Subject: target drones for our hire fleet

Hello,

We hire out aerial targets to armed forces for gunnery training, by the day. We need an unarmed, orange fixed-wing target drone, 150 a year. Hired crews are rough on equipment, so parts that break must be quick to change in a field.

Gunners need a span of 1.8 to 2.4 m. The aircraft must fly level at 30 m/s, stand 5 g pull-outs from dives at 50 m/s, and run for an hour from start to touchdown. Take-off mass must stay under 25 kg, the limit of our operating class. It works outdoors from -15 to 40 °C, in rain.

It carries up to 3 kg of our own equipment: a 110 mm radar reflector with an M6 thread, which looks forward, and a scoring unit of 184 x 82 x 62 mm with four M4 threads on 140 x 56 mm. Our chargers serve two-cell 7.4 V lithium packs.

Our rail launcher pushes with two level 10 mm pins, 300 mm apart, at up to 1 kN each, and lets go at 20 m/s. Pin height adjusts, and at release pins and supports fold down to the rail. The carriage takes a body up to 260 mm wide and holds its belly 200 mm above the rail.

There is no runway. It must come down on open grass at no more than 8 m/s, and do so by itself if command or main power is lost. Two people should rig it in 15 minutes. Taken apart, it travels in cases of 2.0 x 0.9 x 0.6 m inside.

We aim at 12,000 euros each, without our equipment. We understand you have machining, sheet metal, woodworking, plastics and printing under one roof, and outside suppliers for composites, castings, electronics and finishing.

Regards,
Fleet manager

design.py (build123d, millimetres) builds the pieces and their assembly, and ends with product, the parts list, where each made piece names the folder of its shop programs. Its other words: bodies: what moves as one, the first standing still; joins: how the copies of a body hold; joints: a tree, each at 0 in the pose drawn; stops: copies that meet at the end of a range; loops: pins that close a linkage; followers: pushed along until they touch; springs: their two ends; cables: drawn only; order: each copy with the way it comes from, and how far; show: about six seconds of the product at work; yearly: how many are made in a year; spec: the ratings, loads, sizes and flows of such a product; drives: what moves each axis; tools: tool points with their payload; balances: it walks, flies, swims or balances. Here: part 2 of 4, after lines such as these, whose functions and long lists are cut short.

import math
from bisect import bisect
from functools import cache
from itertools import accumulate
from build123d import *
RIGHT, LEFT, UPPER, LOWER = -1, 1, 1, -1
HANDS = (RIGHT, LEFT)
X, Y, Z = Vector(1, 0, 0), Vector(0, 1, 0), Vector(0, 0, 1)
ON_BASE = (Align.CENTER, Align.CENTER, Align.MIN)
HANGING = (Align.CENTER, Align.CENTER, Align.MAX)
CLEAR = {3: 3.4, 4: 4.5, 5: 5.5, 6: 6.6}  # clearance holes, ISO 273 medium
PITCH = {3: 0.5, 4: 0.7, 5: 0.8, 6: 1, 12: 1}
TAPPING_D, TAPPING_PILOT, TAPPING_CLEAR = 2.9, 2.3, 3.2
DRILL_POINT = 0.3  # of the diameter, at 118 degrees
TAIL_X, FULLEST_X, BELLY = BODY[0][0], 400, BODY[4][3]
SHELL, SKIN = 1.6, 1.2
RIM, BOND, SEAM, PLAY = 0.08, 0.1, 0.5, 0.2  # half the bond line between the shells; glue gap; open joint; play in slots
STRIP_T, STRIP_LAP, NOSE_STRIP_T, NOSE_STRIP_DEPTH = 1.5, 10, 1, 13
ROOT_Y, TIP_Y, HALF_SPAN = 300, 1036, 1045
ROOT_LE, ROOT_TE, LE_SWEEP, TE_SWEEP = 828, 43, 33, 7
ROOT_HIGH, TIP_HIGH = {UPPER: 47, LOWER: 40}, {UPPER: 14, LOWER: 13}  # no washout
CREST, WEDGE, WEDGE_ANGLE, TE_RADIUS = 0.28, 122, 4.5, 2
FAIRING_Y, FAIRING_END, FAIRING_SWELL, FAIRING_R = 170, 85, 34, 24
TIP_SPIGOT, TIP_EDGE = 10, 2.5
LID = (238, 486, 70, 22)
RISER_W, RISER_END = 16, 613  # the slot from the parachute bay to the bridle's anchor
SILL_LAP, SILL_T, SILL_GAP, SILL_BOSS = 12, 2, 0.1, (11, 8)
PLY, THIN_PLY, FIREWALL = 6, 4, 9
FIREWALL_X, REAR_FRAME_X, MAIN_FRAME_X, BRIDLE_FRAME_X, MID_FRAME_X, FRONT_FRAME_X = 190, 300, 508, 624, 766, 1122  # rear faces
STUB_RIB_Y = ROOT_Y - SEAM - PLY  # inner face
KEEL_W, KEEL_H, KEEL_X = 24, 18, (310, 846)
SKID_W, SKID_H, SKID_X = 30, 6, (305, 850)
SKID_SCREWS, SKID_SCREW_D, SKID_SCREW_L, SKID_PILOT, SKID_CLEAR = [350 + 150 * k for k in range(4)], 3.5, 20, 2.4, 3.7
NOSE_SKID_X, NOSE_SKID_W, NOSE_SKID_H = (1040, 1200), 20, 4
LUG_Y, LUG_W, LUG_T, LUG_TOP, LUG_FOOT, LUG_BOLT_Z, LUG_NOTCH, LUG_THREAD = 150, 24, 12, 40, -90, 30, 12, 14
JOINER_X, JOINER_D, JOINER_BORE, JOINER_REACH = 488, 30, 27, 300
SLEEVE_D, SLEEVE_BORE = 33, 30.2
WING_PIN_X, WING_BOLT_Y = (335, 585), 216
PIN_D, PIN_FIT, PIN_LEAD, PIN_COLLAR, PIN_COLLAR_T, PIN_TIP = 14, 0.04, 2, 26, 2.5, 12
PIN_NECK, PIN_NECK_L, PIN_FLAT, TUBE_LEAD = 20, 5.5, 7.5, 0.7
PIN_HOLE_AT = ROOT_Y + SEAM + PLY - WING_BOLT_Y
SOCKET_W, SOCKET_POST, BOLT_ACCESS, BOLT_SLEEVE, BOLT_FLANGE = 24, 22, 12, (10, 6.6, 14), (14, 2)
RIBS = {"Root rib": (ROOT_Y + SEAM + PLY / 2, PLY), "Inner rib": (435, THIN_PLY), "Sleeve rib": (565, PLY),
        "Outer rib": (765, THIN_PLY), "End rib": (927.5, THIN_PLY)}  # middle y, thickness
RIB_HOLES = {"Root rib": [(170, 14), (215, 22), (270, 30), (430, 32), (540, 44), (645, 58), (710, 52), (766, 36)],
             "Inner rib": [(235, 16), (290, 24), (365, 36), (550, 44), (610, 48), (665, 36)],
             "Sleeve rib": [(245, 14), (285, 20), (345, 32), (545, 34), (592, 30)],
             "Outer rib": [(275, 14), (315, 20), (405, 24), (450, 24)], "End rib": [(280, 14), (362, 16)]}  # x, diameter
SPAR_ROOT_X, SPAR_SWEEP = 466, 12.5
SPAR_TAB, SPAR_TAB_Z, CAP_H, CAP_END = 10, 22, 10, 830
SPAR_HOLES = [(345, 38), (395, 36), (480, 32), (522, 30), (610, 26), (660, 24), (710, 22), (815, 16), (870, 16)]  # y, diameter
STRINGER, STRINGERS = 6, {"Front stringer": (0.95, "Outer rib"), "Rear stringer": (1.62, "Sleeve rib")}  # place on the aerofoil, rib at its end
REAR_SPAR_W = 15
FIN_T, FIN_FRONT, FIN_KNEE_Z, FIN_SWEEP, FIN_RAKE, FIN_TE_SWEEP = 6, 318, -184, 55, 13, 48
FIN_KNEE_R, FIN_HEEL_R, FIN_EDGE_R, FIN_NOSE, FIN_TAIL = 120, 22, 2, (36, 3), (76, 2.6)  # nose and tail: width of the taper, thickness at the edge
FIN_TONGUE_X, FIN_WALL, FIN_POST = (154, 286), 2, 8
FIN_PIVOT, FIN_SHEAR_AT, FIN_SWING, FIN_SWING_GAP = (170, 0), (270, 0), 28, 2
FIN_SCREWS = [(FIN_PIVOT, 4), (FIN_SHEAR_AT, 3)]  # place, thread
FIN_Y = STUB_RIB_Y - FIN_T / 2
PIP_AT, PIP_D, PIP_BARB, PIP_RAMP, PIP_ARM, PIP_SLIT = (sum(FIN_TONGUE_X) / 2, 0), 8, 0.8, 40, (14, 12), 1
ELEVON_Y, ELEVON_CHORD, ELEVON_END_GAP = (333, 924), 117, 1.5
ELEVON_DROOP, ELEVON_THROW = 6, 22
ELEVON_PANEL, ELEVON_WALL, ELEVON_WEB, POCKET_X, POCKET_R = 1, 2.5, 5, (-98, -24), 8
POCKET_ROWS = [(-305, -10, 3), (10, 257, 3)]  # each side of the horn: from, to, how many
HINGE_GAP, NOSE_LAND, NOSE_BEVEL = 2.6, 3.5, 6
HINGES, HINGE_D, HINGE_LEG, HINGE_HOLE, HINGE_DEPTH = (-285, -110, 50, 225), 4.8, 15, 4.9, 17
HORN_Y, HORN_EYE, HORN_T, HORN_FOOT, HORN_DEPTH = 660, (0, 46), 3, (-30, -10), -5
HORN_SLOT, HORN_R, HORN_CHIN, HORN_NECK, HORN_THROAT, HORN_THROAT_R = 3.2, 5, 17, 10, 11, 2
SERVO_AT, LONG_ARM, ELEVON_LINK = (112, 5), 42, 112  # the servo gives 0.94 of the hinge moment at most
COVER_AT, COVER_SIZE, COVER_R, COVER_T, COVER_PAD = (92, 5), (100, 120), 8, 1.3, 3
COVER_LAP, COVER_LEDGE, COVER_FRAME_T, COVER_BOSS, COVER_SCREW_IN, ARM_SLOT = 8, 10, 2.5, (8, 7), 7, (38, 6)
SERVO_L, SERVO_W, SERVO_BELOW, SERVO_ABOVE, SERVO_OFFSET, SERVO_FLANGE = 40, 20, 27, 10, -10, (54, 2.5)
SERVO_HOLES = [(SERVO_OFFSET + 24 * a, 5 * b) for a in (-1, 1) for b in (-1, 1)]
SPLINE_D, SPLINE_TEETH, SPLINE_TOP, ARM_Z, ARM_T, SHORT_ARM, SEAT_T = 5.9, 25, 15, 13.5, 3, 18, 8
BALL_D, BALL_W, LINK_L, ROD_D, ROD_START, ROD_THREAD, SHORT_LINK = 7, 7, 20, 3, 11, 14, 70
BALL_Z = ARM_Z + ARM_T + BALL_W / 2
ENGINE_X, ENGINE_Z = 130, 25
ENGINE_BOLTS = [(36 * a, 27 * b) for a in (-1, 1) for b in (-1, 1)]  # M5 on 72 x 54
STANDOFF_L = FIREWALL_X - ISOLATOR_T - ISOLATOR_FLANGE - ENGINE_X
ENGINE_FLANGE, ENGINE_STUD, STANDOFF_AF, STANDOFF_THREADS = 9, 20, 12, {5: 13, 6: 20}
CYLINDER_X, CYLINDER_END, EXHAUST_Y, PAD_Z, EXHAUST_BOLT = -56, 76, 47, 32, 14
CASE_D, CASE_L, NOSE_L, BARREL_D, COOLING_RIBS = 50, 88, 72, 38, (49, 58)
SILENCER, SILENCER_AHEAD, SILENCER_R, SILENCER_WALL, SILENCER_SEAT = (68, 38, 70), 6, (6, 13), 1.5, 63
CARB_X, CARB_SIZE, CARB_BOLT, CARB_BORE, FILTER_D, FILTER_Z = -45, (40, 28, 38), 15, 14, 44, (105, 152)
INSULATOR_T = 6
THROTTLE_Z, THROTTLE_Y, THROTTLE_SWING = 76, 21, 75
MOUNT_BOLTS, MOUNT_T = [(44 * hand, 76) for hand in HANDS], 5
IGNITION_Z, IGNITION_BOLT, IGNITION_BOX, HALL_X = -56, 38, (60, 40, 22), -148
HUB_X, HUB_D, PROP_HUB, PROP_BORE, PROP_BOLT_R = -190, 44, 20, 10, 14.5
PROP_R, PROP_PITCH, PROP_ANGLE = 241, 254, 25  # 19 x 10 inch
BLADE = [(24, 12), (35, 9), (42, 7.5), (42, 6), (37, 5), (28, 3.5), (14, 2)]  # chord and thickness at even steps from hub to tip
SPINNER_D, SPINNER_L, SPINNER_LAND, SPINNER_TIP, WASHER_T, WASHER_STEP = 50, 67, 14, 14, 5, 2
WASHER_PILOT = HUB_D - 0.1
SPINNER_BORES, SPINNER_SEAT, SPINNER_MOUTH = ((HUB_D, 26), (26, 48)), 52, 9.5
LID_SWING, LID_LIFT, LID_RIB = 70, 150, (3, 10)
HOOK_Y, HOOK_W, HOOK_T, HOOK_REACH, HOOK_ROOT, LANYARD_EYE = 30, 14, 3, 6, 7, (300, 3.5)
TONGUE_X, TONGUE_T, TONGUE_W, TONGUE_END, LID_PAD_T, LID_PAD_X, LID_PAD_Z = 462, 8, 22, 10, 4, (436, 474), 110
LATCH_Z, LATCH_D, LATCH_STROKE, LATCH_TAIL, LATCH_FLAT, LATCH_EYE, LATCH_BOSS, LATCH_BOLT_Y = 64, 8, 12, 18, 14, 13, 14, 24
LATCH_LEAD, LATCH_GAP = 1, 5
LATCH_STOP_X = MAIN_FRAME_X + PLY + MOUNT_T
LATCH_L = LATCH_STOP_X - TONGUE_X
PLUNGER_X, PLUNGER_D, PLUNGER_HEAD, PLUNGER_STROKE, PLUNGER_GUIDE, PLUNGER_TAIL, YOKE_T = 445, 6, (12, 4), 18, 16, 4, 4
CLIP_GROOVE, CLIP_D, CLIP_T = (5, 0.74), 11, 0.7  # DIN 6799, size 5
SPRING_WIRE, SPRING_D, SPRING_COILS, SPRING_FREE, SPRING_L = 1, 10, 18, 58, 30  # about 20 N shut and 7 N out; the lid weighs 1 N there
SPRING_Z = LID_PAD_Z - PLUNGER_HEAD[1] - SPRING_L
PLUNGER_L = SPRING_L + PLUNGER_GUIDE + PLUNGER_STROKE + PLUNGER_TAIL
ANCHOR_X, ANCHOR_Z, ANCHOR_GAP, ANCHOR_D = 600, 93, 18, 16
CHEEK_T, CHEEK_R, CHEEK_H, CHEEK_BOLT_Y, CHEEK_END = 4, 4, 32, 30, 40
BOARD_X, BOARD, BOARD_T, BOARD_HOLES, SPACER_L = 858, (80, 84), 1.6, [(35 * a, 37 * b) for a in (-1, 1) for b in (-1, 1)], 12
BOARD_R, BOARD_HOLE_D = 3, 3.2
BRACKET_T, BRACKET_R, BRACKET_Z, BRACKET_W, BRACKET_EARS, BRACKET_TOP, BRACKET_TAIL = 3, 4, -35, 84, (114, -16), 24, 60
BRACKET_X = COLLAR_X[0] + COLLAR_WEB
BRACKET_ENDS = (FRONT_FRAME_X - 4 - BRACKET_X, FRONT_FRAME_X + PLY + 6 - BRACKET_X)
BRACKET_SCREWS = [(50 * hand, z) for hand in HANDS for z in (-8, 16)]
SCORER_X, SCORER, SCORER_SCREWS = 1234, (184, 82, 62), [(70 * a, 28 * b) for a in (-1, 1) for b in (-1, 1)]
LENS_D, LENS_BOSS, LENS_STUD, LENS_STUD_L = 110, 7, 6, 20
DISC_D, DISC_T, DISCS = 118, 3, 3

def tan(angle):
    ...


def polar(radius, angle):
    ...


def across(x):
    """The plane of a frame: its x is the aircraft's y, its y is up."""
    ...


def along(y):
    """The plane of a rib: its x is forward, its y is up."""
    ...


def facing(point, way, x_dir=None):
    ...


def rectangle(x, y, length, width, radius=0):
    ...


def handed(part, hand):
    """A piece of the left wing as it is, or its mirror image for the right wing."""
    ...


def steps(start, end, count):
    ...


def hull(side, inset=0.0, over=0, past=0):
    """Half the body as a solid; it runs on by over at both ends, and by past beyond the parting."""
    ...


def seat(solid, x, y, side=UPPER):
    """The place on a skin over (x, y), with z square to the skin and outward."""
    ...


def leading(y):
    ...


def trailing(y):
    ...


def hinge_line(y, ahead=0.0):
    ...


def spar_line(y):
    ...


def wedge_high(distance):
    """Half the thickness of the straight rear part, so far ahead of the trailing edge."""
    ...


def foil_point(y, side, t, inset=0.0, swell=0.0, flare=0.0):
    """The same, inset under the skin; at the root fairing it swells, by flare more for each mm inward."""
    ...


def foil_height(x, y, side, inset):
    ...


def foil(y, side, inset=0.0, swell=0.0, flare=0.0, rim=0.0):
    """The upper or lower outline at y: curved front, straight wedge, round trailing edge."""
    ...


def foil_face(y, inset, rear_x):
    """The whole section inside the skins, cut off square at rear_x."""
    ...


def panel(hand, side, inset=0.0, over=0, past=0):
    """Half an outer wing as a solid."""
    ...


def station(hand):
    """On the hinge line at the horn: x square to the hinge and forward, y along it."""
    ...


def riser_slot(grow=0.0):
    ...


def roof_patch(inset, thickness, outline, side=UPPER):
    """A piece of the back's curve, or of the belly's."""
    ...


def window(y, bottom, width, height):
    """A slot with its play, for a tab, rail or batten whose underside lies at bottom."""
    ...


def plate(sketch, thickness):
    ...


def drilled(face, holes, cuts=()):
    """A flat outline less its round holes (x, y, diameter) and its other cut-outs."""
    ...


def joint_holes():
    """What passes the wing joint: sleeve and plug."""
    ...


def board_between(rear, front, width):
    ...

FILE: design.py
def make_keel():
    with BuildPart() as part:
        extrude(board_between(*KEEL_X, KEEL_W), amount=KEEL_H)
        with Locations(*((x, 0) for x in SKID_SCREWS)):
            Cylinder(SKID_PILOT / 2, KEEL_H, align=ON_BASE, mode=Mode.SUBTRACT)
    return part.part


def make_skid():
    """Drawn with its running face up."""
    with BuildPart() as part:
        with BuildSketch():
            with Locations((sum(SKID_X) / 2, 0)):
                SlotOverall(SKID_X[1] - SKID_X[0], SKID_W)
        extrude(amount=SKID_H)
        chamfer(part.faces().sort_by(Axis.Z)[-1].edges(), SKID_H / 2)
        with Locations(*((x, 0, SKID_H) for x in SKID_SCREWS)):
            CounterSinkHole(SKID_CLEAR / 2, SKID_SCREW_D, counter_sink_angle=90)
    return part.part


def make_launch_lug():
    """x runs forward from the main frame, y up; the launcher's pin pushes in the notch."""
    with BuildPart() as part:
        with BuildSketch() as sketch:
            with Locations((LUG_W / 2, (LUG_TOP + LUG_FOOT) / 2)):
                RectangleRounded(LUG_W, LUG_TOP - LUG_FOOT, 3)
            with Locations((0, LUG_FOOT + LUG_NOTCH + 2)):
                SlotOverall(2 * LUG_NOTCH, LUG_NOTCH, mode=Mode.SUBTRACT)
        extrude(amount=LUG_T / 2, both=True)
        with Locations(*(facing((0, side * LUG_BOLT_Z, 0), X) for side in (UPPER, LOWER))):
            Cylinder(2.5, LUG_THREAD, align=ON_BASE, mode=Mode.SUBTRACT)
            Cylinder(2.1, LUG_W, align=ON_BASE, mode=Mode.SUBTRACT)
    return part.part


def make_bridle_cheek():
    """A channel between main frame and bridle frame; x runs forward from its middle, z outboard from the web's inner face."""
    half, high, bolt = (BRIDLE_FRAME_X - MAIN_FRAME_X - PLY) / 2, CHEEK_END - ANCHOR_GAP / 2, CHEEK_BOLT_Y - ANCHOR_GAP / 2
    with BuildPart() as part:
        with BuildSketch(Plane.XZ) as section:
            Rectangle(2 * half, high, align=(Align.CENTER, Align.MIN))
            fillet(section.vertices().group_by(Axis.Y)[0], CHEEK_R + CHEEK_T)
            with Locations((0, CHEEK_T + high)):
                RectangleRounded(2 * (half - CHEEK_T), 2 * high, CHEEK_R, mode=Mode.SUBTRACT)
        extrude(amount=CHEEK_H / 2, both=True)
        with Locations(facing((0, 0, bolt), X)):
            Cylinder(CLEAR[6] / 2, 2 * half, mode=Mode.SUBTRACT)
        with Locations((ANCHOR_X - BRIDLE_FRAME_X + half, 0, 0)):
            Cylinder(CLEAR[6] / 2, 2 * CHEEK_T, mode=Mode.SUBTRACT)
    return part.part


def make_pin_socket():
    """z runs inboard from the stub rib, y up to the wing bolt."""
    reach = STUB_RIB_Y - WING_BOLT_Y
    with BuildPart() as part:
        with BuildSketch():
            RectangleRounded(SOCKET_W + 16, SOCKET_W + 16, 8)
        extrude(amount=4)
        Cylinder(SOCKET_W / 2 - 1, reach + PIN_TIP + 2, align=ON_BASE)
        with BuildSketch(Plane.YZ):
            Polygon((0, 0), (SOCKET_W / 2 + 8, 0), (SOCKET_POST - 4, reach), (0, reach), align=None)
        extrude(amount=2, both=True)
        with Locations(facing((0, -SOCKET_W / 2, reach), Y)):
            Cylinder(8, SOCKET_POST + SOCKET_W / 2, align=ON_BASE)
            Cylinder(CLEAR[6] / 2, SOCKET_POST + SOCKET_W / 2, align=ON_BASE, mode=Mode.SUBTRACT)
        with Locations(facing((0, 0, reach), Y)):
            Cylinder((BOLT_SLEEVE[0] + BOND) / 2, SOCKET_POST, align=ON_BASE, mode=Mode.SUBTRACT)
        Cylinder((PIN_D + PLAY) / 2, reach + PIN_TIP + 2, align=ON_BASE, mode=Mode.SUBTRACT)
        Cone(PIN_D / 2 + 1, PIN_D / 2, 1, align=ON_BASE, mode=Mode.SUBTRACT)
    return part.part


def make_payload_bracket():
    """x runs forward from the collar's web, z up from the aircraft's chord plane."""
    tail_end, shoulder = BRACKET_ENDS
    with BuildPart() as part:
        with BuildSketch(Plane.XZ) as profile:
            Polygon((tail_end, BRACKET_Z), (BRACKET_T, BRACKET_Z), (BRACKET_T, BRACKET_TOP), (0, BRACKET_TOP),
                    (0, BRACKET_Z + BRACKET_T), (tail_end, BRACKET_Z + BRACKET_T), align=None)
            fillet(profile.vertices().sort_by_distance((BRACKET_T, BRACKET_Z))[0], BRACKET_R + BRACKET_T)
            fillet(profile.vertices().sort_by_distance((0, BRACKET_Z + BRACKET_T))[0], BRACKET_R)
        extrude(amount=BRACKET_W / 2, both=True)
        with BuildSketch(Plane.YZ):
            with Locations((0, (BRACKET_TOP + BRACKET_EARS[1]) / 2)):
                RectangleRounded(BRACKET_EARS[0], BRACKET_TOP - BRACKET_EARS[1], 5)
        extrude(amount=BRACKET_T)
        with BuildSketch(Plane.YZ):
            with Locations(*BRACKET_SCREWS):
                Circle(CLEAR[4] / 2)
            Circle(LENS_STUD / 2)  # clinch stud
        extrude(amount=BRACKET_T, mode=Mode.SUBTRACT)
        with BuildSketch(Plane.XY.offset(BRACKET_Z)):
            add(board_between(tail_end, shoulder, BRACKET_W))
            add(board_between(tail_end, shoulder, BRACKET_TAIL), mode=Mode.SUBTRACT)
            with Locations(*((SCORER_X - BRACKET_X + x, y) for x, y in SCORER_SCREWS)):
                Circle(CLEAR[4] / 2)
        extrude(amount=BRACKET_T, mode=Mode.SUBTRACT)
    return part.part


def make_trim_disc():
    with BuildPart() as part:
        with BuildSketch():
            Circle(DISC_D / 2)
            Circle(CLEAR[LENS_STUD] / 2, mode=Mode.SUBTRACT)
            with Locations(*BRACKET_SCREWS):
                Circle(CLEAR[4] / 2, mode=Mode.SUBTRACT)
        extrude(amount=DISC_T)
    return part.part


# ---------------------------------------------------------------- fins and nose skid

def root_high(x):
    """Half the thickness of the wing root over a fin."""
    return wedge_high(x - trailing(FIN_Y))


def fin_corners():
    """Front of the root, knee, heel, rear of the root; x runs forward, y up."""
    front, rear = (Vector(x, -root_high(x) - gap) for x, gap in ((FIN_FRONT, 3 * SEAM), (trailing(FIN_Y) + TE_RADIUS, SEAM)))
    knee = Vector(front.X - (front.Y - FIN_KNEE_Z) * tan(FIN_SWEEP), FIN_KNEE_Z)
    heel = Axis(knee, polar(1, FIN_RAKE)).intersect(Axis(rear, polar(1, 90 - FIN_TE_SWEEP)))
    return [front, knee, heel, rear]


def fin_tongue(rear, front, low, grow=0.0):
    """The corners of what lies inside the wing root between two x; low is 1 to reach down to the lower skin, or more to pass it."""
    high = [root_high(x) - SHELL - BOND + grow for x in (rear, front)]
    return [(rear, high[0]), (rear, -low * high[0]), (front, -low * high[1]), (front, high[1])]


def fin_blade():
    corners = fin_corners()
    with BuildSketch() as sketch:
        Polygon(*corners[::-1], align=None)
        for corner, radius in zip(corners[1:], (FIN_KNEE_R, FIN_HEEL_R)):
            fillet(sketch.vertices().sort_by_distance(corner)[0], radius)
    return sketch.sketch


def fin_notch():
    """Room for the wing's trailing edge and the socket's rear post when the fin has swung up."""
    rear, front = FIN_TONGUE_X
    tongue_rear, *_, tongue_front = fin_tongue(rear, front, 1, -1)
    wing = [*((x, -root_high(x) - SEAM) for x in (0, rear)), tongue_rear, tongue_front, (front, BELLY), (0, BELLY)]
    with BuildSketch() as sketch:
        Polygon(*((Vector(corner) - FIN_PIVOT).rotate(Axis.Z, FIN_SWING) + FIN_PIVOT for corner in wing), align=None)
        with Locations(FIN_PIVOT):
            Circle(FIN_PIVOT[0] - trailing(FIN_Y) + FIN_SWING_GAP, mode=Mode.INTERSECT)
        fillet(sketch.vertices().sort_by(Axis.Y)[:2], FIN_T / 2)
    return sketch.sketch


def fin_outline():
    blade, notch, ends = fin_blade(), fin_notch(), (FIN_TONGUE_X[0], FIN_TONGUE_X[1] - FIN_SWING_GAP)
    with BuildSketch() as sketch:
        add(blade)
        Polygon(*fin_tongue(*ends, 2, -1), align=None)
        fillet([corner for corner in sketch.vertices() if round(corner.X) == ends[1]], FIN_T / 2)
        add(notch, mode=Mode.SUBTRACT)
    return sketch.sketch


def fin_tapers():
    """The ends of the leading and of the trailing edge, each with the way in from it, its taper's width and its thickness."""
    front, knee, heel, rear = fin_corners()
    return [(a, b, (b - a).normalized().cross(Z), *sizes) for a, b, sizes in ((front, knee, FIN_NOSE), (heel, rear, FIN_TAIL))]


def make_fin():
    outline, rim, root_z = fin_outline(), fin_blade().wire(), fin_corners()[0].Y
    with BuildPart() as part:
        extrude(outline, amount=FIN_T / 2, both=True)
        fillet([edge for edge in part.edges().filter_by(Plane.XY) if edge.center().Y < root_z and rim.distance_to(edge.center()) < FIN_T], FIN_EDGE_R)
        for start, _, inward, width, edge in fin_tapers():
            for side in (UPPER, LOWER):
                split(bisect_by=Plane(start + Z * side * edge / 2, z_dir=inward * (FIN_T - edge) / 2 - Z * side * width))
        for at, size in FIN_SCREWS:
            with Locations(at):
                Cylinder(CLEAR[size] / 2, FIN_T, mode=Mode.SUBTRACT)
        with Locations(PIP_AT):
            Cylinder(PIP_D / 2, FIN_T, mode=Mode.SUBTRACT)
    return part.part


def make_fin_socket():
    """A cheek on two posts, between the skins; z runs inboard from the stub rib. Turned over, it serves the other side."""
    (rear, front), (arm, width), room = FIN_TONGUE_X, PIP_ARM, FIN_T + PLAY
    with BuildPart() as part:
        with BuildSketch():
            Polygon(*fin_tongue(rear - FIN_POST, front + FIN_POST, 1), align=None)
        extrude(amount=room + FIN_WALL)
        with Locations(((rear + front) / 2, 0)):
            Box(front - rear + 2 * SEAM, BELLY, room, align=ON_BASE, mode=Mode.SUBTRACT)
        for at, size in FIN_SCREWS:
            with Locations((*at, room + FIN_WALL)):
                Cylinder(SILL_BOSS[0] / 2, 6, align=ON_BASE)
                Cylinder((size + 1) / 2, 6, align=ON_BASE, mode=Mode.SUBTRACT)  # insert
                Cylinder(CLEAR[size] / 2, FIN_WALL, align=HANGING, mode=Mode.SUBTRACT)
        with BuildSketch(Plane((PIP_AT[0] - arm, 0, room))):
            SlotCenterToCenter(2 * arm, width + 2 * PIP_SLIT)
            SlotCenterToCenter(2 * arm, width, mode=Mode.SUBTRACT)
            split(bisect_by=Plane.YZ)
        extrude(amount=FIN_WALL, mode=Mode.SUBTRACT)
        with Locations((*PIP_AT, room)):
            Cone(PIP_D / 2 - PIP_BARB / tan(PIP_RAMP), PIP_D / 2 + PLAY, PIP_BARB + PLAY, align=HANGING)
    return part.part


def make_nose_skid():
    """A wear strip on the belly, under the front frame."""
    belly, (rear, front) = hull(LOWER, 0.0, 0, 2 * NOSE_SKID_H), NOSE_SKID_X
    with BuildPart() as part:
        with BuildSketch():
            with Locations(((rear + front) / 2, 0)):
                SlotOverall(front - rear, NOSE_SKID_W)
        extrude(amount=-2 * BELLY)
        add(Pos(0, 0, -NOSE_SKID_H) * belly, mode=Mode.INTERSECT)
        add(Pos(0, 0, -BOND) * belly, mode=Mode.SUBTRACT)
    return part.part


# ---------------------------------------------------------------- outer wings

def elevon_bay(hand):
    """The plan of the cut-out for an elevon."""
    inner, outer = ELEVON_Y[0] - ELEVON_END_GAP, ELEVON_Y[1] + ELEVON_END_GAP
    with BuildSketch() as sketch:
        corners = [(trailing(inner) - 8, inner), (hinge_line(inner, SEAM), inner), (hinge_line(outer, SEAM), outer), (trailing(outer) - 8, outer)]
        Polygon(*[(x, hand * y) for x, y in corners][::hand], align=None)
        fillet(sketch.vertices(), 3.5)
    return sketch.sketch


def cover_plan(hand, grow=0.0):
    return station(hand) * rectangle(COVER_AT[0], hand * COVER_AT[1], *(size + 2 * grow for size in COVER_SIZE), COVER_R + max(grow, 0))


def skin_cuts(hand, side):
    return [elevon_bay(hand), *([cover_plan(hand, SEAM)] if side == UPPER else [])]


def skin(hand, side):
    outside, room, cuts = panel(hand, side), panel(hand, side, SKIN, 2, 1), skin_cuts(hand, side)
    with BuildPart() as part:
        add(outside)
        add(room, mode=Mode.SUBTRACT)
        for cut in cuts:
            extrude(cut, amount=ROOT_HIGH[UPPER], both=True, mode=Mode.SUBTRACT)
    return part.part


def make_right_upper_skin():
    return skin(RIGHT, UPPER)


def make_right_lower_skin():
    return skin(RIGHT, LOWER)


def make_left_upper_skin():
    return skin(LEFT, UPPER)


def make_left_lower_skin():
    return skin(LEFT, LOWER)


def crossing(spar_t, rib_t):
    """The width of a slot in one of two plates that cross at the spar's sweep."""
    return spar_t / math.cos(math.radians(SPAR_SWEEP)) + rib_t * tan(SPAR_SWEEP)


def foil_solid(inset, ends):
    """The straight left wing between two y, inset under the skin."""
    with BuildPart() as part:
        loft([along(y) * Face(Wire([*foil(y, UPPER, inset), *foil(y, LOWER, inset)])) for y in ends], ruled=True)
    return part.part


def nose_place(hand, y):
    """On the leading edge at y, with z square to the edge and forward."""
    return facing((leading(y), hand * y, 0), polar(1, hand * LE_SWEEP), Z * hand)


WING_STRIP_Y, ROOT_STRIP_Y = (ROOT_Y + 15, TIP_Y - TIP_SPIGOT - 2), (FAIRING_Y + 8, STUB_RIB_Y - 1)


def nose_core(hand, ends, inset):
    """The left or right wing's inside, as it lies to a nose strip."""
    return nose_place(hand, ends[0]).inverse() * handed(foil_solid(inset, (ends[0] - 40, ends[1] + 20)), hand)


def nose_strip(hand, ends, wall, thickness):
    """A gutter inside the leading edge, with its back along y."""
    outside, room = (nose_core(hand, ends, wall + BOND + depth) for depth in (0, thickness))
    with BuildPart() as part:
        Box(2 * ROOT_HIGH[UPPER], (ends[1] - ends[0]) / math.cos(math.radians(LE_SWEEP)), NOSE_STRIP_DEPTH, align=(Align.CENTER, Align.MAX, Align.MAX))
        add(outside, mode=Mode.INTERSECT)
        add(room, mode=Mode.SUBTRACT)
    return part.part


def make_right_nose_strip():
    return nose_strip(RIGHT, WING_STRIP_Y, SKIN, NOSE_STRIP_T)


def make_left_nose_strip():
    return nose_strip(LEFT, WING_STRIP_Y, SKIN, NOSE_STRIP_T)


def make_right_root_strip():
    return nose_strip(RIGHT, ROOT_STRIP_Y, SHELL, STRIP_T)


def make_left_root_strip():
    return nose_strip(LEFT, ROOT_STRIP_Y, SHELL, STRIP_T)


def stringer_line(name, y):
    """The middle of a stringer's top at y on the left wing."""
    point = foil_point(y, UPPER, STRINGERS[name][0], SKIN + 1.5 * BOND)
    return Vector(point.X, y, point.Y)


def stringer_ends(name):
    last, thickness = RIBS[STRINGERS[name][1]]
    return [stringer_line(name, y) for y in (ROOT_Y + SEAM + PLY + 2, last - thickness / 2 - 2)]


def stringer_place(name, hand):
    """x runs outboard along the stringer, z square to the skin."""
    (start, end), t = stringer_ends(name), STRINGERS[name][0]
    chordwise = foil_point((start.Y + end.Y) / 2, UPPER, t - 0.01, SKIN) - foil_point((start.Y + end.Y) / 2, UPPER, t + 0.01, SKIN)
    start, way, normal = (Vector(v.X, hand * v.Y, v.Z) for v in (start, end - start, Vector(chordwise.X, 0, chordwise.Y).cross(end - start)))
    return facing(start, normal, way)


def stringer(name):
    start, end = stringer_ends(name)
    with BuildPart() as part:
        Box(round((end - start).length), STRINGER, STRINGER, align=(Align.MIN, Align.CENTER, Align.MAX))
    return part.part


def make_front_stringer():
    return stringer("Front stringer")


def make_rear_stringer():
    return stringer("Rear stringer")


def spar_edge(y, side, ahead=0):
    """How far from the chord plane a plate along the spar, or so far ahead of it, meets the skin."""
    return min(foil_height(spar_line(y) + ahead + d, y, side, SKIN + BOND) for d in (-THIN_PLY / 2, THIN_PLY / 2))


def rib(name):
    y, thickness = RIBS[name]
    inner, outer, slot = y - thickness / 2, y + thickness / 2, crossing(THIN_PLY, thickness)
    rear = hinge_line(outer, HINGE_GAP + REAR_SPAR_W) + 0.05 if ELEVON_Y[0] < y < ELEVON_Y[1] else 0
    holes = [(x, 1, diameter) for x, diameter in RIB_HOLES[name]]
    if name == "Root rib":
        holes += joint_holes()
        cuts = [*(Pos(x, 0) * pin_neck(PLAY / 2) for x in WING_PIN_X),
                *(window(spar_line(y), side * SPAR_TAB_Z - SPAR_TAB / 2, slot, SPAR_TAB) for side in (UPPER, LOWER))]
    else:
        nose_x = leading(outer) - NOSE_STRIP_DEPTH / math.cos(math.radians(LE_SWEEP)) - SEAM
        cuts = [window(spar_line(y), -BELLY, slot, BELLY), rectangle(nose_x + BELLY, 0, 2 * BELLY, 2 * BELLY)]
        if y < ROOT_Y + JOINER_REACH:
            holes.append((JOINER_X, 0, SLEEVE_D + PLAY))
        if y < CAP_END:
            cuts.append(window(spar_line(y) + crossing(THIN_PLY + BOND, 0), spar_edge(outer, UPPER, THIN_PLY) - CAP_H, slot, BELLY))
        for strip_name, (_, last) in STRINGERS.items():
            if y < RIBS[last][0]:
                a, b = stringer_line(strip_name, inner), stringer_line(strip_name, outer)
                cuts.append(window((a.X + b.X) / 2, b.Z - STRINGER - SEAM, STRINGER + 1.5 + a.X - b.X, BELLY))
    return plate(drilled(foil_face(outer, SKIN + BOND, rear), holes, cuts), thickness)


def make_root_rib():
    return rib("Root rib")


def make_inner_rib():
    return rib("Inner rib")


def make_sleeve_rib():
    return rib("Sleeve rib")


def make_outer_rib():
    return rib("Outer rib")


def make_end_rib():
    return rib("End rib")


def make_bay_rib():
    """Closes the fixed trailing edge beside the elevon's inner end."""
    y = ELEVON_Y[0] - ELEVON_END_GAP
    rear, front = trailing(y) + 20, hinge_line(y, HINGE_GAP + REAR_SPAR_W)
    heights = [(x, wedge_high(x - trailing(y)) - SKIN - BOND) for x in (rear, front)]
    return plate(Polygon(*((x, -h) for x, h in heights), *heights[::-1], align=None, mode=Mode.PRIVATE), THIN_PLY)


def spar_run(y):
    return (y - ROOT_Y) / math.cos(math.radians(SPAR_SWEEP))


def make_main_spar():
    """x runs outboard along the spar from the wing joint; two tabs tie it to the root rib."""
    spans = steps(ROOT_Y + SEAM + PLY + 0.5, TIP_Y - TIP_SPIGOT - 1, 4)
    with BuildSketch() as outline:
        Polygon(*((spar_run(y), -spar_edge(y, LOWER)) for y in spans), *((spar_run(y), spar_edge(y, UPPER)) for y in spans[::-1]), align=None)
        with Locations(*((spar_run(ROOT_Y + 1), side * SPAR_TAB_Z) for side in (UPPER, LOWER))):
            Rectangle(2 * PLY, SPAR_TAB, align=(Align.MIN, Align.CENTER))
    slots = [window(spar_run(y), 0, crossing(t, THIN_PLY), BELLY) for y, t in list(RIBS.values())[1:]]
    return plate(drilled(outline.sketch, [(spar_run(y), -1, diameter) for y, diameter in SPAR_HOLES], slots), THIN_PLY)


def make_spar_cap():
    """Bonded along the spar's top, across its slots."""
    top = [(spar_run(y), spar_edge(y, UPPER, THIN_PLY)) for y in steps(ROOT_Y + SEAM + PLY + 0.5, CAP_END, 3)]
    return plate(Polygon(*((x, z - CAP_H) for x, z in top), *top[::-1], align=None, mode=Mode.PRIVATE), THIN_PLY)


def strip(section, ends):
    """A strip along the left hinge line, with its ends cut in line with the ribs at these y."""
    with BuildPart() as part:
        with BuildSketch(Plane.XZ):
            Polygon(*section, align=None)
        extrude(amount=HALF_SPAN / 2, both=True)
        for y, keep in zip(ends, (Keep.TOP, Keep.BOTTOM)):
            split(bisect_by=Plane((0, strip_end(y), 0), z_dir=polar(1, 90 + TE_SWEEP)), keep=keep)
    return part.part


def strip_end(y):
    return (y - HORN_Y) / math.cos(math.radians(TE_SWEEP))


def symmetric(half):
    """A section from its upper corners, listed from the front."""
    return [*half, *((x, -z) for x, z in half[::-1])]


ELEVON_SECTION = symmetric([(-HINGE_GAP, NOSE_LAND), (-NOSE_BEVEL, round(wedge_high(ELEVON_CHORD - NOSE_BEVEL), 1)), (-ELEVON_CHORD, TE_RADIUS)])
REAR_SPAR_SECTION = symmetric([(x, round(wedge_high(ELEVON_CHORD + x) - SKIN - BOND, 2)) for x in (HINGE_GAP + REAR_SPAR_W, HINGE_GAP)])
REAR_SPAR_Y = (ELEVON_Y[0] - ELEVON_END_GAP + 0.1, ELEVON_Y[1] + ELEVON_END_GAP - 0.1)


def make_rear_spar():
    """The same piece, turned over, serves the right wing."""
    blank = strip(REAR_SPAR_SECTION, REAR_SPAR_Y)
    with BuildPart() as part:
        add(blank)
        with Locations(*(facing((0, y, 0), X) for y in HINGES)):
            Cylinder(HINGE_HOLE / 2, 2 * REAR_SPAR_W, align=ON_BASE, mode=Mode.SUBTRACT)
    return part.part


def horn_slot():
    return Pos(sum(HORN_FOOT) / 2, 0) * SlotOverall(HORN_FOOT[1] - HORN_FOOT[0] + HORN_SLOT + PLAY, HORN_SLOT, mode=Mode.PRIVATE)


def elevon_section():
    """What the panel under it leaves of the section."""
    return [(x, z + (ELEVON_PANEL + BOND) * (k in (3, 4))) for k, (x, z) in enumerate(ELEVON_SECTION)]


def elevon_face(side):
    """The plane of its top or underside, with x forward from the hinge line and z upward."""
    (front, high), (rear, low) = ELEVON_SECTION[1:3]
    way = Vector(front - rear, 0, side * (high - low))
    return Plane((0, 0, side * high - front * way.Z / way.X), x_dir=way, z_dir=way.cross(Y))


def elevon_pockets():
    """Middle y and length of each."""
    return [(start + (end - start) * (k + 0.5) / count, (end - start) / count - ELEVON_WEB) for start, end, count in POCKET_ROWS for k in range(count)]


def elevon(hand):
    blank, slot = strip(elevon_section(), ELEVON_Y), horn_slot()
    with BuildPart() as part:
        add(blank)
        with BuildSketch(elevon_face(UPPER).offset(-ELEVON_WALL)):
            for y, length in elevon_pockets():
                with Locations((sum(POCKET_X) / 2, y)):
                    RectangleRounded(POCKET_X[1] - POCKET_X[0], length, POCKET_R)
        extrude(amount=-2 * REAR_SPAR_W, mode=Mode.SUBTRACT)
        with Locations(*(facing((-HINGE_GAP, y, 0), -X) for y in HINGES)):
            Cylinder(HINGE_HOLE / 2, HINGE_DEPTH, align=ON_BASE, mode=Mode.SUBTRACT)
            with Locations((0, 0, HINGE_DEPTH)):
                Cone(HINGE_HOLE / 2, 0, DRILL_POINT * HINGE_HOLE, align=ON_BASE, mode=Mode.SUBTRACT)
        extrude(Pos(0, 0, HORN_DEPTH) * slot, amount=2 * REAR_SPAR_W, mode=Mode.SUBTRACT)
    return handed(part.part, hand)


def make_elevon_panel():
    """The same piece, turned over, serves the right elevon."""
    face = elevon_face(LOWER)
    corners = [(ELEVON_SECTION[k][0], y) for k, y in ((2, ELEVON_Y[0]), (1, ELEVON_Y[0]), (1, ELEVON_Y[1]), (2, ELEVON_Y[1]))]
    with BuildPart() as part:
        with BuildSketch():
            Polygon(*((x / face.x_dir.X, strip_end(y) + x * tan(TE_SWEEP)) for x, y in corners), align=None)
        extrude(amount=ELEVON_PANEL / 2, both=True)
    return part.part


def make_right_elevon():
    return elevon(RIGHT)


def make_left_elevon():
    return elevon(LEFT)


def make_elevon_horn():
    """An upright blade over the hinge; x runs forward, y up. Its chin clears the wing at full throw."""
    (rear, front), (eye_x, eye_z) = HORN_FOOT, HORN_EYE
    top = wedge_high(ELEVON_CHORD + rear)
    with BuildPart() as part:
        with BuildSketch() as sketch:
            Polygon((rear, HORN_DEPTH), (front, HORN_DEPTH), (front, HORN_THROAT), (eye_x - HORN_R, HORN_THROAT), (eye_x + HORN_R, HORN_CHIN),
                    (eye_x + HORN_R, eye_z), (eye_x - HORN_R, eye_z), (front - HORN_NECK, top), (rear, top), align=None)
            fillet(sketch.vertices().sort_by_distance((front - HORN_NECK, top))[0], HORN_R)
            fillet(sketch.vertices().sort_by_distance((front, HORN_THROAT))[0], HORN_THROAT_R)
            with Locations(HORN_EYE):
                Circle(HORN_R)
                Circle(ROD_D / 2, mode=Mode.SUBTRACT)
        extrude(amount=HORN_T / 2, both=True)
    return part.part


def pin_neck(grow=0.0):
    with BuildSketch() as sketch:
        Circle(PIN_NECK / 2 + grow)
        with Locations((0, PIN_FLAT + grow)):
            Rectangle(PIN_COLLAR, PIN_NECK, align=(Align.CENTER, Align.MIN), mode=Mode.SUBTRACT)
    return sketch.sketch


def make_wing_pin():
    """z runs inboard from the root rib's outer face; the flat on its neck stands the cross hole upright for the wing bolt."""
    neck = pin_neck()
    with BuildPart() as part:
        Cylinder((PIN_D - PIN_FIT) / 2, PIN_HOLE_AT + PIN_TIP, align=ON_BASE)
        chamfer(part.edges().sort_by(Axis.Z)[-1], PIN_LEAD)
        extrude(neck, amount=PIN_NECK_L, dir=Z)
        Cylinder(PIN_COLLAR / 2, PIN_COLLAR_T, align=HANGING)
        with Locations(facing((0, 0, PIN_HOLE_AT), Y)):
            Cylinder(3, PIN_D, mode=Mode.SUBTRACT)
    return part.part


def wing_tip(hand):
    crown = [along(y) * Face(Wire([*foil(y, UPPER, inset), *foil(y, LOWER, inset)]))
             for y, inset in ((TIP_Y + PLAY, 0), (HALF_SPAN - TIP_EDGE, 0), (HALF_SPAN, TIP_EDGE / 2))]
    spigot = foil_face(TIP_Y, SKIN + BOND, trailing(TIP_Y) + 20)
    with BuildPart() as part:
        loft(crown, ruled=True)
        extrude(along(TIP_Y + 2 * PLAY) * spigot, amount=TIP_SPIGOT, dir=-Y)
        with BuildSketch(along(TIP_Y)):
            with Locations((trailing(TIP_Y) + WEDGE + 8, 0)):
                SlotOverall(100, 13)
        extrude(amount=TIP_SPIGOT, mode=Mode.SUBTRACT)
    return handed(part.part, hand)


def make_right_wing_tip():
    return wing_tip(RIGHT)


def make_left_wing_tip():
    return wing_tip(LEFT)


@cache
def cover_seats(hand):
    spots = [station(hand) * Pos(COVER_AT[0] + a * (COVER_SIZE[0] / 2 - COVER_SCREW_IN), hand * (COVER_AT[1] + b * (COVER_SIZE[1] / 2 - COVER_SCREW_IN)))
             for a in (-1, 1) for b in (-1, 1)]
    return [seat(panel(hand, UPPER), spot.position.X, spot.position.Y) for spot in spots]


def wing_layer(plan, top, bottom):
    """The left wing's upper curve within a plan, between two depths under the skin."""
    wing = panel(LEFT, UPPER, 0.0, 0, BELLY)
    with BuildPart() as part:
        extrude(Pos(0, 0, -ROOT_HIGH[UPPER]) * plan, amount=2 * ROOT_HIGH[UPPER])
        add(Pos(0, 0, -top) * wing, mode=Mode.INTERSECT)
        add(Pos(0, 0, -bottom) * wing, mode=Mode.SUBTRACT)
    return part.part

def servo_cover(hand):
    """The servo hangs between two lugs under it, and its arm stands up through the slot."""
    seats, servo = cover_seats(LEFT), elevon_linkage(LEFT)["servo"]
    rim, pad = wing_layer(cover_plan(LEFT), 0, COVER_T), wing_layer(cover_plan(LEFT, -COVER_LEDGE - 1), COVER_T / 2, COVER_PAD)
    above = wing_layer(cover_plan(LEFT), -COVER_SIZE[0] / 5, COVER_PAD - 1)
    with BuildPart() as part:
        with BuildSketch(Plane(servo)):
            with Locations((SERVO_OFFSET, -4)):
                Rectangle(SERVO_FLANGE[0] + 2, SERVO_W + 8)
                Rectangle(SERVO_L + 3 * PLAY, SERVO_W + 8, mode=Mode.SUBTRACT)
            with Locations(*SERVO_HOLES):
                Circle(TAPPING_PILOT / 2, mode=Mode.SUBTRACT)
        extrude(amount=-SEAT_T)
        with BuildSketch(Plane(servo)):
            with Locations((SERVO_OFFSET, -SERVO_W / 2 - 7)):
                Rectangle(SERVO_FLANGE[0] + 2, 12)
        extrude(amount=-SEAT_T)
        add(above, mode=Mode.SUBTRACT)
        add(pad)
        add(rim)
        with BuildSketch(Plane(station(LEFT))):
            with Locations((SERVO_AT[0], 0)):
                SlotOverall(*ARM_SLOT)
        extrude(amount=LONG_ARM, mode=Mode.SUBTRACT)
        with Locations(*seats):
            Cylinder(TAPPING_CLEAR / 2, 8, mode=Mode.SUBTRACT)
    return handed(part.part, hand)


def make_right_servo_cover():
    return servo_cover(RIGHT)


def make_left_servo_cover():
    return servo_cover(LEFT)


def cover_frame(hand):
    seats, hole = cover_seats(LEFT), cover_plan(LEFT, -COVER_LEDGE)
    ring = wing_layer(cover_plan(LEFT, COVER_LAP), COVER_T + 0.02, COVER_T + COVER_FRAME_T)
    with BuildPart() as part:
        add(ring)
        extrude(hole, amount=ROOT_HIGH[UPPER], both=True, mode=Mode.SUBTRACT)
        with Locations(*raised(seats, -COVER_T - 1)):
            Cylinder(COVER_BOSS[0] / 2, COVER_BOSS[1], align=HANGING)
            Cylinder(TAPPING_PILOT / 2, 3 * COVER_BOSS[1], mode=Mode.SUBTRACT)
    return handed(part.part, hand)


def make_right_cover_frame():
    return cover_frame(RIGHT)


def make_left_cover_frame():
    return cover_frame(LEFT)


# ---------------------------------------------------------------- linkages

def linkage(pivot, axis, case_way, arm_tip, far_tip):
    """Places of a servo and of all that hangs on its arm; the three points lie in the plane of the ball centres."""
    base, way = pivot - axis * BALL_Z, (far_tip - arm_tip).normalized()
    ends = ((arm_tip, way), (far_tip, -way))
    servo = facing(base, axis, case_way)
    return {"pivot": pivot, "axis": axis, "tips": (arm_tip, far_tip), "servo": servo, "arm": facing(base, axis, arm_tip - pivot),
            "servo screws": [servo * Pos(x, y, SERVO_FLANGE[1]) for x, y in SERVO_HOLES], "arm screw": servo * Pos(0, 0, ARM_Z + ARM_T),
            "links": [facing(tip, axis, inward) for tip, inward in ends],
            "ball screws": [facing(tip + axis * (BALL_W / 2), axis) for tip, _ in ends],
            "nuts": [facing(tip + inward * LINK_L, inward, axis) for tip, inward in ends],
            "rod": facing(arm_tip + way * ROD_START, way)}


def arm_angle(elevon_angle):
    """How far the servo arm leans aft when the elevon hangs down by this angle."""
    eye = Vector(HORN_EYE).rotate(Axis.Z, elevon_angle) - Vector(SERVO_AT)
    opening_angle = math.acos((LONG_ARM ** 2 + eye.length ** 2 - ELEVON_LINK ** 2) / (2 * LONG_ARM * eye.length))
    return math.degrees(math.atan2(eye.Y, eye.X) - opening_angle) - 90


def elevon_linkage(hand):
    def point(flat):
        return (station(hand) * Pos(flat.X, hand * (HORN_T + BALL_W) / 2, flat.Y)).position

    pivot, eye = Vector(SERVO_AT), Vector(HORN_EYE).rotate(Axis.Z, ELEVON_DROOP)
    tip = pivot + polar(LONG_ARM, 90 + arm_angle(ELEVON_DROOP))
    return linkage(point(pivot), polar(1, hand * (90 - TE_SWEEP)), polar(1, -hand * TE_SWEEP), point(tip), point(eye))


def throttle_linkage():
    """A parallelogram, drawn with the throttle shut."""
    shaft, lean = Vector(ENGINE_X + CARB_X, THROTTLE_Y, THROTTLE_Z), polar(SHORT_ARM, 90 + THROTTLE_SWING / 2)
    pivot, arm = shaft + X * SHORT_LINK, Vector(lean.X, 0, lean.Y)
    return linkage(pivot, Y, Z, pivot + arm, shaft + arm)


LATCH_SWING = 2 * math.degrees(math.asin(LATCH_STROKE / 2 / SHORT_ARM))


def latch_linkage():
    """A slider and crank, drawn with the pin home."""
    eye = Vector(LATCH_STOP_X + LATCH_EYE, 0, LATCH_Z + BALL_W / 2)
    tip = eye + X * SHORT_LINK
    return linkage(tip + polar(SHORT_ARM, 90 - LATCH_SWING / 2), Z, X, tip, eye)


def pushrod(centres):
    with BuildPart() as part:
        Cylinder(ROD_D / 2, centres - 2 * ROD_START, align=ON_BASE)
    return part.part


def make_elevon_pushrod():
    return pushrod(ELEVON_LINK)


def make_short_pushrod():
    return pushrod(SHORT_LINK)


def servo_window():
    """What a seat leaves free for a servo's case and screws, in the servo's own plane."""
    with BuildSketch() as sketch:
        with Locations((SERVO_OFFSET, 0)):
            Rectangle(SERVO_L + 3 * PLAY, SERVO_W + 3 * PLAY)
        with Locations(*SERVO_HOLES):
            Circle(TAPPING_PILOT / 2)
    return sketch.sketch


def make_throttle_mount():
    servo, cut = throttle_linkage()["servo"], servo_window()
    reach = FIREWALL_X - servo.position.X
    with BuildPart() as part:
        with BuildSketch(across(FIREWALL_X)):
            with Locations((0, MOUNT_BOLTS[0][1])):
                SlotCenterToCenter(2 * MOUNT_BOLTS[1][0], 18)
            with Locations(*MOUNT_BOLTS):
                Circle(CLEAR[4] / 2, mode=Mode.SUBTRACT)
        extrude(amount=-MOUNT_T)
        with BuildSketch(Plane(servo)):
            with Locations((SERVO_OFFSET, (reach - 15) / 2)):
                RectangleRounded(SERVO_FLANGE[0] + 4, reach + 15, 3)
            add(cut, mode=Mode.SUBTRACT)
        extrude(amount=-SEAT_T)
    return part.part


def make_latch_housing():
    """A flange on the main frame, the guide that reaches aft through it, and the servo's shelf."""
    servo, cut = latch_linkage()["servo"], servo_window()
    face_x, shelf_z, shelf_y = MAIN_FRAME_X + PLY, servo.position.Z, servo.position.Y
    with BuildPart() as part:
        with BuildSketch(across(face_x)):
            with Locations((0, LATCH_Z - 9)):
                RectangleRounded(2 * LATCH_BOLT_Y + 16, 36, 4)
        extrude(amount=MOUNT_T)
        with Locations(*(facing((face_x, hand * LATCH_BOLT_Y, LATCH_Z), X) for hand in HANDS)):
            Cylinder(SILL_BOSS[0] / 2, SILL_BOSS[1], align=ON_BASE)
            Cylinder(2.5, SILL_BOSS[1], align=ON_BASE, mode=Mode.SUBTRACT)  # M4 inserts
        with BuildSketch(Plane.XY.offset(shelf_z)):
            with Locations((face_x, shelf_y)):
                Rectangle(servo.position.X + 20 - face_x, SERVO_W + 9, align=(Align.MIN, Align.CENTER))
            add(Pos(servo.position.X, shelf_y) * cut, mode=Mode.SUBTRACT)
        extrude(amount=-SEAT_T)
        with Locations(facing((LATCH_STOP_X, 0, LATCH_Z), -X)):
            guide = LATCH_STOP_X - TONGUE_X - TONGUE_T - LATCH_GAP
            Cylinder(LATCH_BOSS / 2, guide, align=ON_BASE)
            Cylinder(LATCH_D / 2 + PLAY / 2 + 0.05, guide, align=ON_BASE, mode=Mode.SUBTRACT)
    return part.part


def make_latch_pin():
    """z runs from the mouth of the guide to the tip; the ball link sits on the flat at its tail."""
    with BuildPart() as part:
        with Locations((0, 0, -LATCH_TAIL)):
            Cylinder(LATCH_D / 2, LATCH_TAIL + LATCH_L, align=ON_BASE)
            chamfer(part.edges().sort_by(Axis.Z)[-1], LATCH_LEAD)
            Box(LATCH_D, LATCH_D, LATCH_FLAT, align=(Align.MIN, Align.CENTER, Align.MIN), mode=Mode.SUBTRACT)
        with Locations(facing((0, 0, -LATCH_EYE), X)):
            Cylinder(ROD_D / 2, LATCH_D, mode=Mode.SUBTRACT)
    return part.part


def make_lid_tongue():
    """The pad that is bonded under the lid, the tongue for the latch pin, and a finger that shuts the riser's slot."""
    under_lid, ahead = hull(UPPER, SHELL + SILL_GAP), [board_between(0, LID[1] + SEAM, BELLY)]
    finger = roof_patch(0.0, SHELL + SILL_T, drilled(riser_slot(-SEAM), [], ahead))
    with BuildPart() as part:
        with BuildSketch(across(TONGUE_X)):
            with Locations((0, LATCH_Z - TONGUE_END)):
                RectangleRounded(TONGUE_W, BELLY, TONGUE_END, align=(Align.CENTER, Align.MIN))
            with Locations((0, LATCH_Z)):
                Circle(LATCH_D / 2 + PLAY, mode=Mode.SUBTRACT)
        extrude(amount=TONGUE_T)
        with BuildSketch(Plane.XY.offset(LID_PAD_Z)):
            add(rectangle(sum(LID_PAD_X) / 2, 0, LID_PAD_X[1] - LID_PAD_X[0], 2 * (HOOK_Y - BOND) - LID_RIB[0], 6))
            add(board_between(TONGUE_X, RISER_END - RISER_W, LID_PAD_T))
            add(board_between(TONGUE_X, LID[1] + SILL_LAP, RISER_W - 4 * SEAM))
        extrude(amount=2 * LID_PAD_T)
        add(under_lid, mode=Mode.INTERSECT)
        add(finger)
    return part.part


def make_ejector_yoke():
    """Held by the latch's screws; it reaches aft each side of the tongue, and guides the plunger."""
    inside = TONGUE_W + 4
    with BuildPart() as part:
        with BuildSketch(across(MAIN_FRAME_X)):
            with Locations((0, SPRING_Z)):
                RectangleRounded(2 * LATCH_BOLT_Y + 16, 30, 4, align=(Align.CENTER, Align.MAX))
            with Locations((0, LATCH_Z)):
                Circle(LATCH_BOSS / 2 + PLAY, mode=Mode.SUBTRACT)
                with GridLocations(2 * LATCH_BOLT_Y, 0, 2, 1):
                    Circle(CLEAR[4] / 2, mode=Mode.SUBTRACT)
        extrude(amount=-YOKE_T)
        with BuildSketch(Plane.XY.offset(SPRING_Z)) as plan:
            add(board_between(PLUNGER_X - 8, MAIN_FRAME_X - YOKE_T, inside + 2 * YOKE_T))
            fillet(plan.vertices().group_by(Axis.X)[0], 10)
            add(board_between(PLUNGER_X + 8, MAIN_FRAME_X, inside), mode=Mode.SUBTRACT)
            with Locations((PLUNGER_X, 0)):
                Circle(PLUNGER_D / 2 + PLAY, mode=Mode.SUBTRACT)
        extrude(amount=-PLUNGER_GUIDE)
    return part.part


def make_ejector_plunger():
    """z = 0 is the underside of its head; the clip in its groove ends the stroke."""
    (head, high), (groove, width) = PLUNGER_HEAD, CLIP_GROOVE
    with BuildPart() as part:
        Cylinder(head / 2, high, align=ON_BASE)
        Cylinder(PLUNGER_D / 2, PLUNGER_L, align=HANGING)
        chamfer(part.edges().sort_by(Axis.Z)[0], 0.5)
        with BuildSketch(Plane.XY.offset(PLUNGER_TAIL - PLUNGER_L)):
            Circle(PLUNGER_D)
            Circle(groove / 2, mode=Mode.SUBTRACT)
        extrude(amount=-width, mode=Mode.SUBTRACT)
    return part.part


def make_lid_spring():
    return tube(SPRING_D, SPRING_D - 2 * SPRING_WIRE, SPRING_L)


# ---------------------------------------------------------------- engine mount and propeller fittings

def make_engine_standoff():
    """z runs from the engine's flange to the isolator."""
    with BuildPart() as part:
        with BuildSketch():
            RegularPolygon(STANDOFF_AF / 2, 6, major_radius=False)
        extrude(amount=STANDOFF_L)
        for end, (size, depth) in zip((facing((0, 0, 0), Z), facing((0, 0, STANDOFF_L), -Z)), STANDOFF_THREADS.items()):
            with Locations(end):
                Cylinder(size / 2, depth, align=ON_BASE, mode=Mode.SUBTRACT)
                Cylinder((size - PITCH[size]) / 2, depth + 3, align=ON_BASE, mode=Mode.SUBTRACT)
    return part.part


def make_propeller_washer():
    with BuildPart() as part:
        Cylinder(SPINNER_D / 2, WASHER_T - WASHER_STEP, align=ON_BASE)
        Cylinder(WASHER_PILOT / 2, WASHER_T, align=ON_BASE)
        chamfer(part.edges().sort_by(Axis.Z)[-1], 0.5)
        Cylinder((PROP_BORE + PLAY) / 2, WASHER_T, align=ON_BASE, mode=Mode.SUBTRACT)
        with PolarLocations(PROP_BOLT_R, 4, 45):
            Cylinder(CLEAR[5] / 2, WASHER_T, align=ON_BASE, mode=Mode.SUBTRACT)
    return part.part


SPINNER_ARC = ((SPINNER_L - SPINNER_LAND) ** 2 + ((SPINNER_D - SPINNER_TIP) / 2) ** 2) / (SPINNER_D - SPINNER_TIP)


def make_spinner():
    (wide, shallow), (narrow, deep) = SPINNER_BORES
    with BuildPart() as part:
        with BuildSketch(Plane.XZ):
            with BuildLine():
                RadiusArc((SPINNER_D / 2, SPINNER_LAND), (SPINNER_TIP / 2, SPINNER_L), -SPINNER_ARC)
                Polyline((SPINNER_TIP / 2, SPINNER_L), (SPINNER_MOUTH / 2, SPINNER_L), (SPINNER_MOUTH / 2, SPINNER_SEAT), (CLEAR[5] / 2, SPINNER_SEAT),
                         (CLEAR[5] / 2, deep), (narrow / 2, deep), (wide / 2, shallow), (wide / 2, 0), (SPINNER_D / 2, 0),
                         (SPINNER_D / 2, SPINNER_LAND))
            make_face()
        revolve(axis=Axis.Z)
    return part.part


def make_power_board():
    with BuildPart() as part:
        with BuildSketch():
            RectangleRounded(*BOARD, BOARD_R)
            with Locations(*BOARD_HOLES):
                Circle(BOARD_HOLE_D / 2, mode=Mode.SUBTRACT)
        extrude(amount=BOARD_T)
    return part.part


# ---------------------------------------------------------------- bought units, to their outer sizes

def turned(*outline):
    """A round part about z from its half outline (radius, z)."""
    with BuildPart() as part:
        with BuildSketch(Plane.XZ):
            Polygon(*outline, align=None)
        revolve(axis=Axis.Z)
    return part.part


def tube(diameter, bore, length, closed=0):
    with BuildPart() as part:
        Cylinder(diameter / 2, length, align=ON_BASE)
        Cylinder(bore / 2, length - closed, align=ON_BASE, mode=Mode.SUBTRACT)
    return part.part


def carbon_tube(diameter, bore, length, closed=0):
    """Its open ends are chamfered: the joiner's outside, a sleeve's inside."""
    blank = tube(diameter, bore, length, closed)
    with BuildPart() as part:
        add(blank)
        rims = part.edges().filter_by(GeomType.CIRCLE).group_by(SortBy.RADIUS)[-1 if diameter == JOINER_D else 0].sort_by(Axis.Z)
        chamfer(rims[:1] if closed else rims, TUBE_LEAD)
    return part.part


def flanged(diameter, bore, length, flange, thickness):
    """A bush whose flange stands on z = 0, with its barrel below."""
    return turned((bore / 2, -length), (diameter / 2, -length), (diameter / 2, 0), (flange / 2, 0), (flange / 2, thickness), (bore / 2, thickness))


def make_e_clip():
    with BuildPart() as part:
        add(tube(CLIP_D, CLIP_GROOVE[0], CLIP_T))
        Box(CLIP_D, 0.82 * CLIP_GROOVE[0], 2 * CLIP_T, align=(Align.MIN, Align.CENTER, Align.CENTER), mode=Mode.SUBTRACT)
    return part.part


def make_bridle_sling():
    """The thimble eye and ferrule at the end of the wire rope, about z, with the rope along x."""
    with BuildPart() as part:
        with BuildSketch():
            with BuildLine():
                CenterArc((0, 0), ANCHOR_D / 2 + 4, 0, 360)
                CenterArc((20, 0), 3.5, 0, 360)
            make_hull()
            Circle(ANCHOR_D / 2 + BOND, mode=Mode.SUBTRACT)
        extrude(amount=2.5, both=True)
        with Locations(facing((20, 0, 0), X)):
            Cylinder(3.6, 14, align=ON_BASE)
    return part.part


def case(size, radius, sockets=()):
    """A box on z = 0 with rounded corners; sockets: (x, y, length, width) of keyed sockets in its top."""
    with BuildPart() as part:
        Box(*size, align=ON_BASE)
        fillet(part.edges().filter_by(Axis.Z), radius)
        for x, y, length, width in sockets:
            with Locations((x, y, size[2])):
                Box(length, width, 4, align=HANGING, mode=Mode.SUBTRACT)
    return part.part


def make_engine():
    with BuildPart() as part:
        with BuildSketch(Plane.YZ):
            Circle(CASE_D / 2 + 3)
            for bolt in ENGINE_BOLTS[:2]:
                SlotCenterPoint((0, 0), bolt, 15)
            with Locations(*ENGINE_BOLTS):
                Circle(2.5, mode=Mode.SUBTRACT)
        extrude(amount=-ENGINE_FLANGE)
        with BuildSketch() as crankcase:
            Polygon((0, 0), (0, CASE_D / 2), (-CASE_L, CASE_D / 2), (-CASE_L - 12, 17), (-CASE_L - NOSE_L, 16), (-CASE_L - NOSE_L, 0), align=None)
            fillet(crankcase.vertices().filter_by_position(Axis.X, -CASE_L - 13, -CASE_L + 1), 12)
        revolve(axis=Axis.X)
        for angle in (45, 135):  # ribs on the nose
            with BuildSketch(Plane.XY.rotated((angle, 0, 0))):
                Polygon(*symmetric([(4 - CASE_L, CASE_D / 2 - 1), (4 - CASE_L - NOSE_L, 17)]), align=None)
            extrude(amount=1.5, both=True)
        with Locations((HALL_X, 0, 16)):
            Box(18, 10, 10)  # Hall sensor
        with BuildSketch():
            with Locations((CARB_X, 0)):
                RectangleRounded(*CARB_SIZE[:2], 4)
        extrude(amount=PAD_Z - INSULATOR_T)
        for hand in HANDS:
            with Locations(facing((CYLINDER_X, 0, 0), Y * hand)):
                Cylinder(BARREL_D / 2, CYLINDER_END, align=ON_BASE)
                for y, diameter in zip(steps(30, CYLINDER_END - 1, 9), steps(*COOLING_RIBS, 9)):
                    with Locations((0, 0, y)):
                        Cylinder(diameter / 2, 2)
            with BuildSketch():
                with Locations((CYLINDER_X, hand * EXHAUST_Y)):
                    SlotOverall(42, 21)
            extrude(amount=PAD_Z)
            with Locations(facing((CYLINDER_X, hand * (CYLINDER_END - 4), 0), X)):
                Cylinder(4.5, 44, align=ON_BASE)  # spark plug
            with Locations((CYLINDER_X, hand * EXHAUST_Y, PAD_Z)):
                Cylinder(7, 10, align=HANGING, mode=Mode.SUBTRACT)
                with GridLocations(2 * EXHAUST_BOLT, 0, 2, 1):
                    Cylinder(2.5, 10, align=HANGING, mode=Mode.SUBTRACT)
        with Locations((CARB_X, 0, PAD_Z - INSULATOR_T)):
            Cylinder(CARB_BORE / 2, 12, align=HANGING, mode=Mode.SUBTRACT)
            with GridLocations(2 * CARB_BOLT, 0, 2, 1):
                Cylinder(2, 10, align=HANGING, mode=Mode.SUBTRACT)
        with Locations(facing((-70, 0, 0), -X)):
            Cylinder(7.55, 90, align=ON_BASE, mode=Mode.SUBTRACT)
            Cylinder(12.1, 10.1, align=ON_BASE, mode=Mode.SUBTRACT)
    return part.part


def make_crankshaft():
    """z runs aft from the face that drives the propeller."""
    with BuildPart() as part:
        add(turned((0, -119.95), (12, -119.95), (12, -109.95), (7.5, -109.95), (7.5, -29), (15, -29), (15, -19), (HUB_D / 2, -15), (HUB_D / 2, 0),
                   (PROP_BORE / 2 - 0.02, 0), (PROP_BORE / 2 - 0.02, 28), (2.5, 28), (2.5, 16), (0, 16)))
        with PolarLocations(PROP_BOLT_R, 4, 45):
            Cylinder(2.5, 13, align=HANGING, mode=Mode.SUBTRACT)
    return part.part


def make_propeller():
    """A left-hand pusher: z points aft, and it turns positively about z."""
    sections = []
    for radius, (chord, thickness) in zip(steps(19, PROP_R, len(BLADE) - 1), BLADE):
        angle = min(math.degrees(math.atan(PROP_PITCH / (2 * math.pi * radius))), 36)
        with BuildSketch() as section:
            with BuildLine():
                Spline((chord / 2, 0), (chord / 3, -0.5 * thickness), (chord / 8, -0.6 * thickness), (-chord / 2, 0))
                ThreePointArc((-chord / 2, 0), (0, 0.3 * thickness), (chord / 2, 0))
            make_face()
        sections.append(across(radius) * Pos(0, PROP_HUB / 2 + 0.5) * Rot(0, 0, -angle) * section.face())
    with BuildPart() as part:
        blade = loft(sections)
        add(blade.rotate(Axis.Z, 180))
        Cylinder(SPINNER_D / 2, PROP_HUB, align=ON_BASE)
        Cylinder(PROP_BORE / 2, PROP_HUB, align=ON_BASE, mode=Mode.SUBTRACT)
        with PolarLocations(PROP_BOLT_R, 4, 45):
            Cylinder(CLEAR[5] / 2, PROP_HUB, align=ON_BASE, mode=Mode.SUBTRACT)
    return part.part


def oval_can(inset):
    length, width, height = (size - 2 * inset for size in SILENCER)
    with BuildPart() as part:
        with BuildSketch(Plane.XY.offset(inset)):
            with Locations((SILENCER_AHEAD, 0)):
                SlotOverall(length, width)
        extrude(amount=height)
        for end, radius in zip((0, -1), SILENCER_R):
            fillet(part.edges().group_by(Axis.Z)[end], radius - inset)
    return part.part
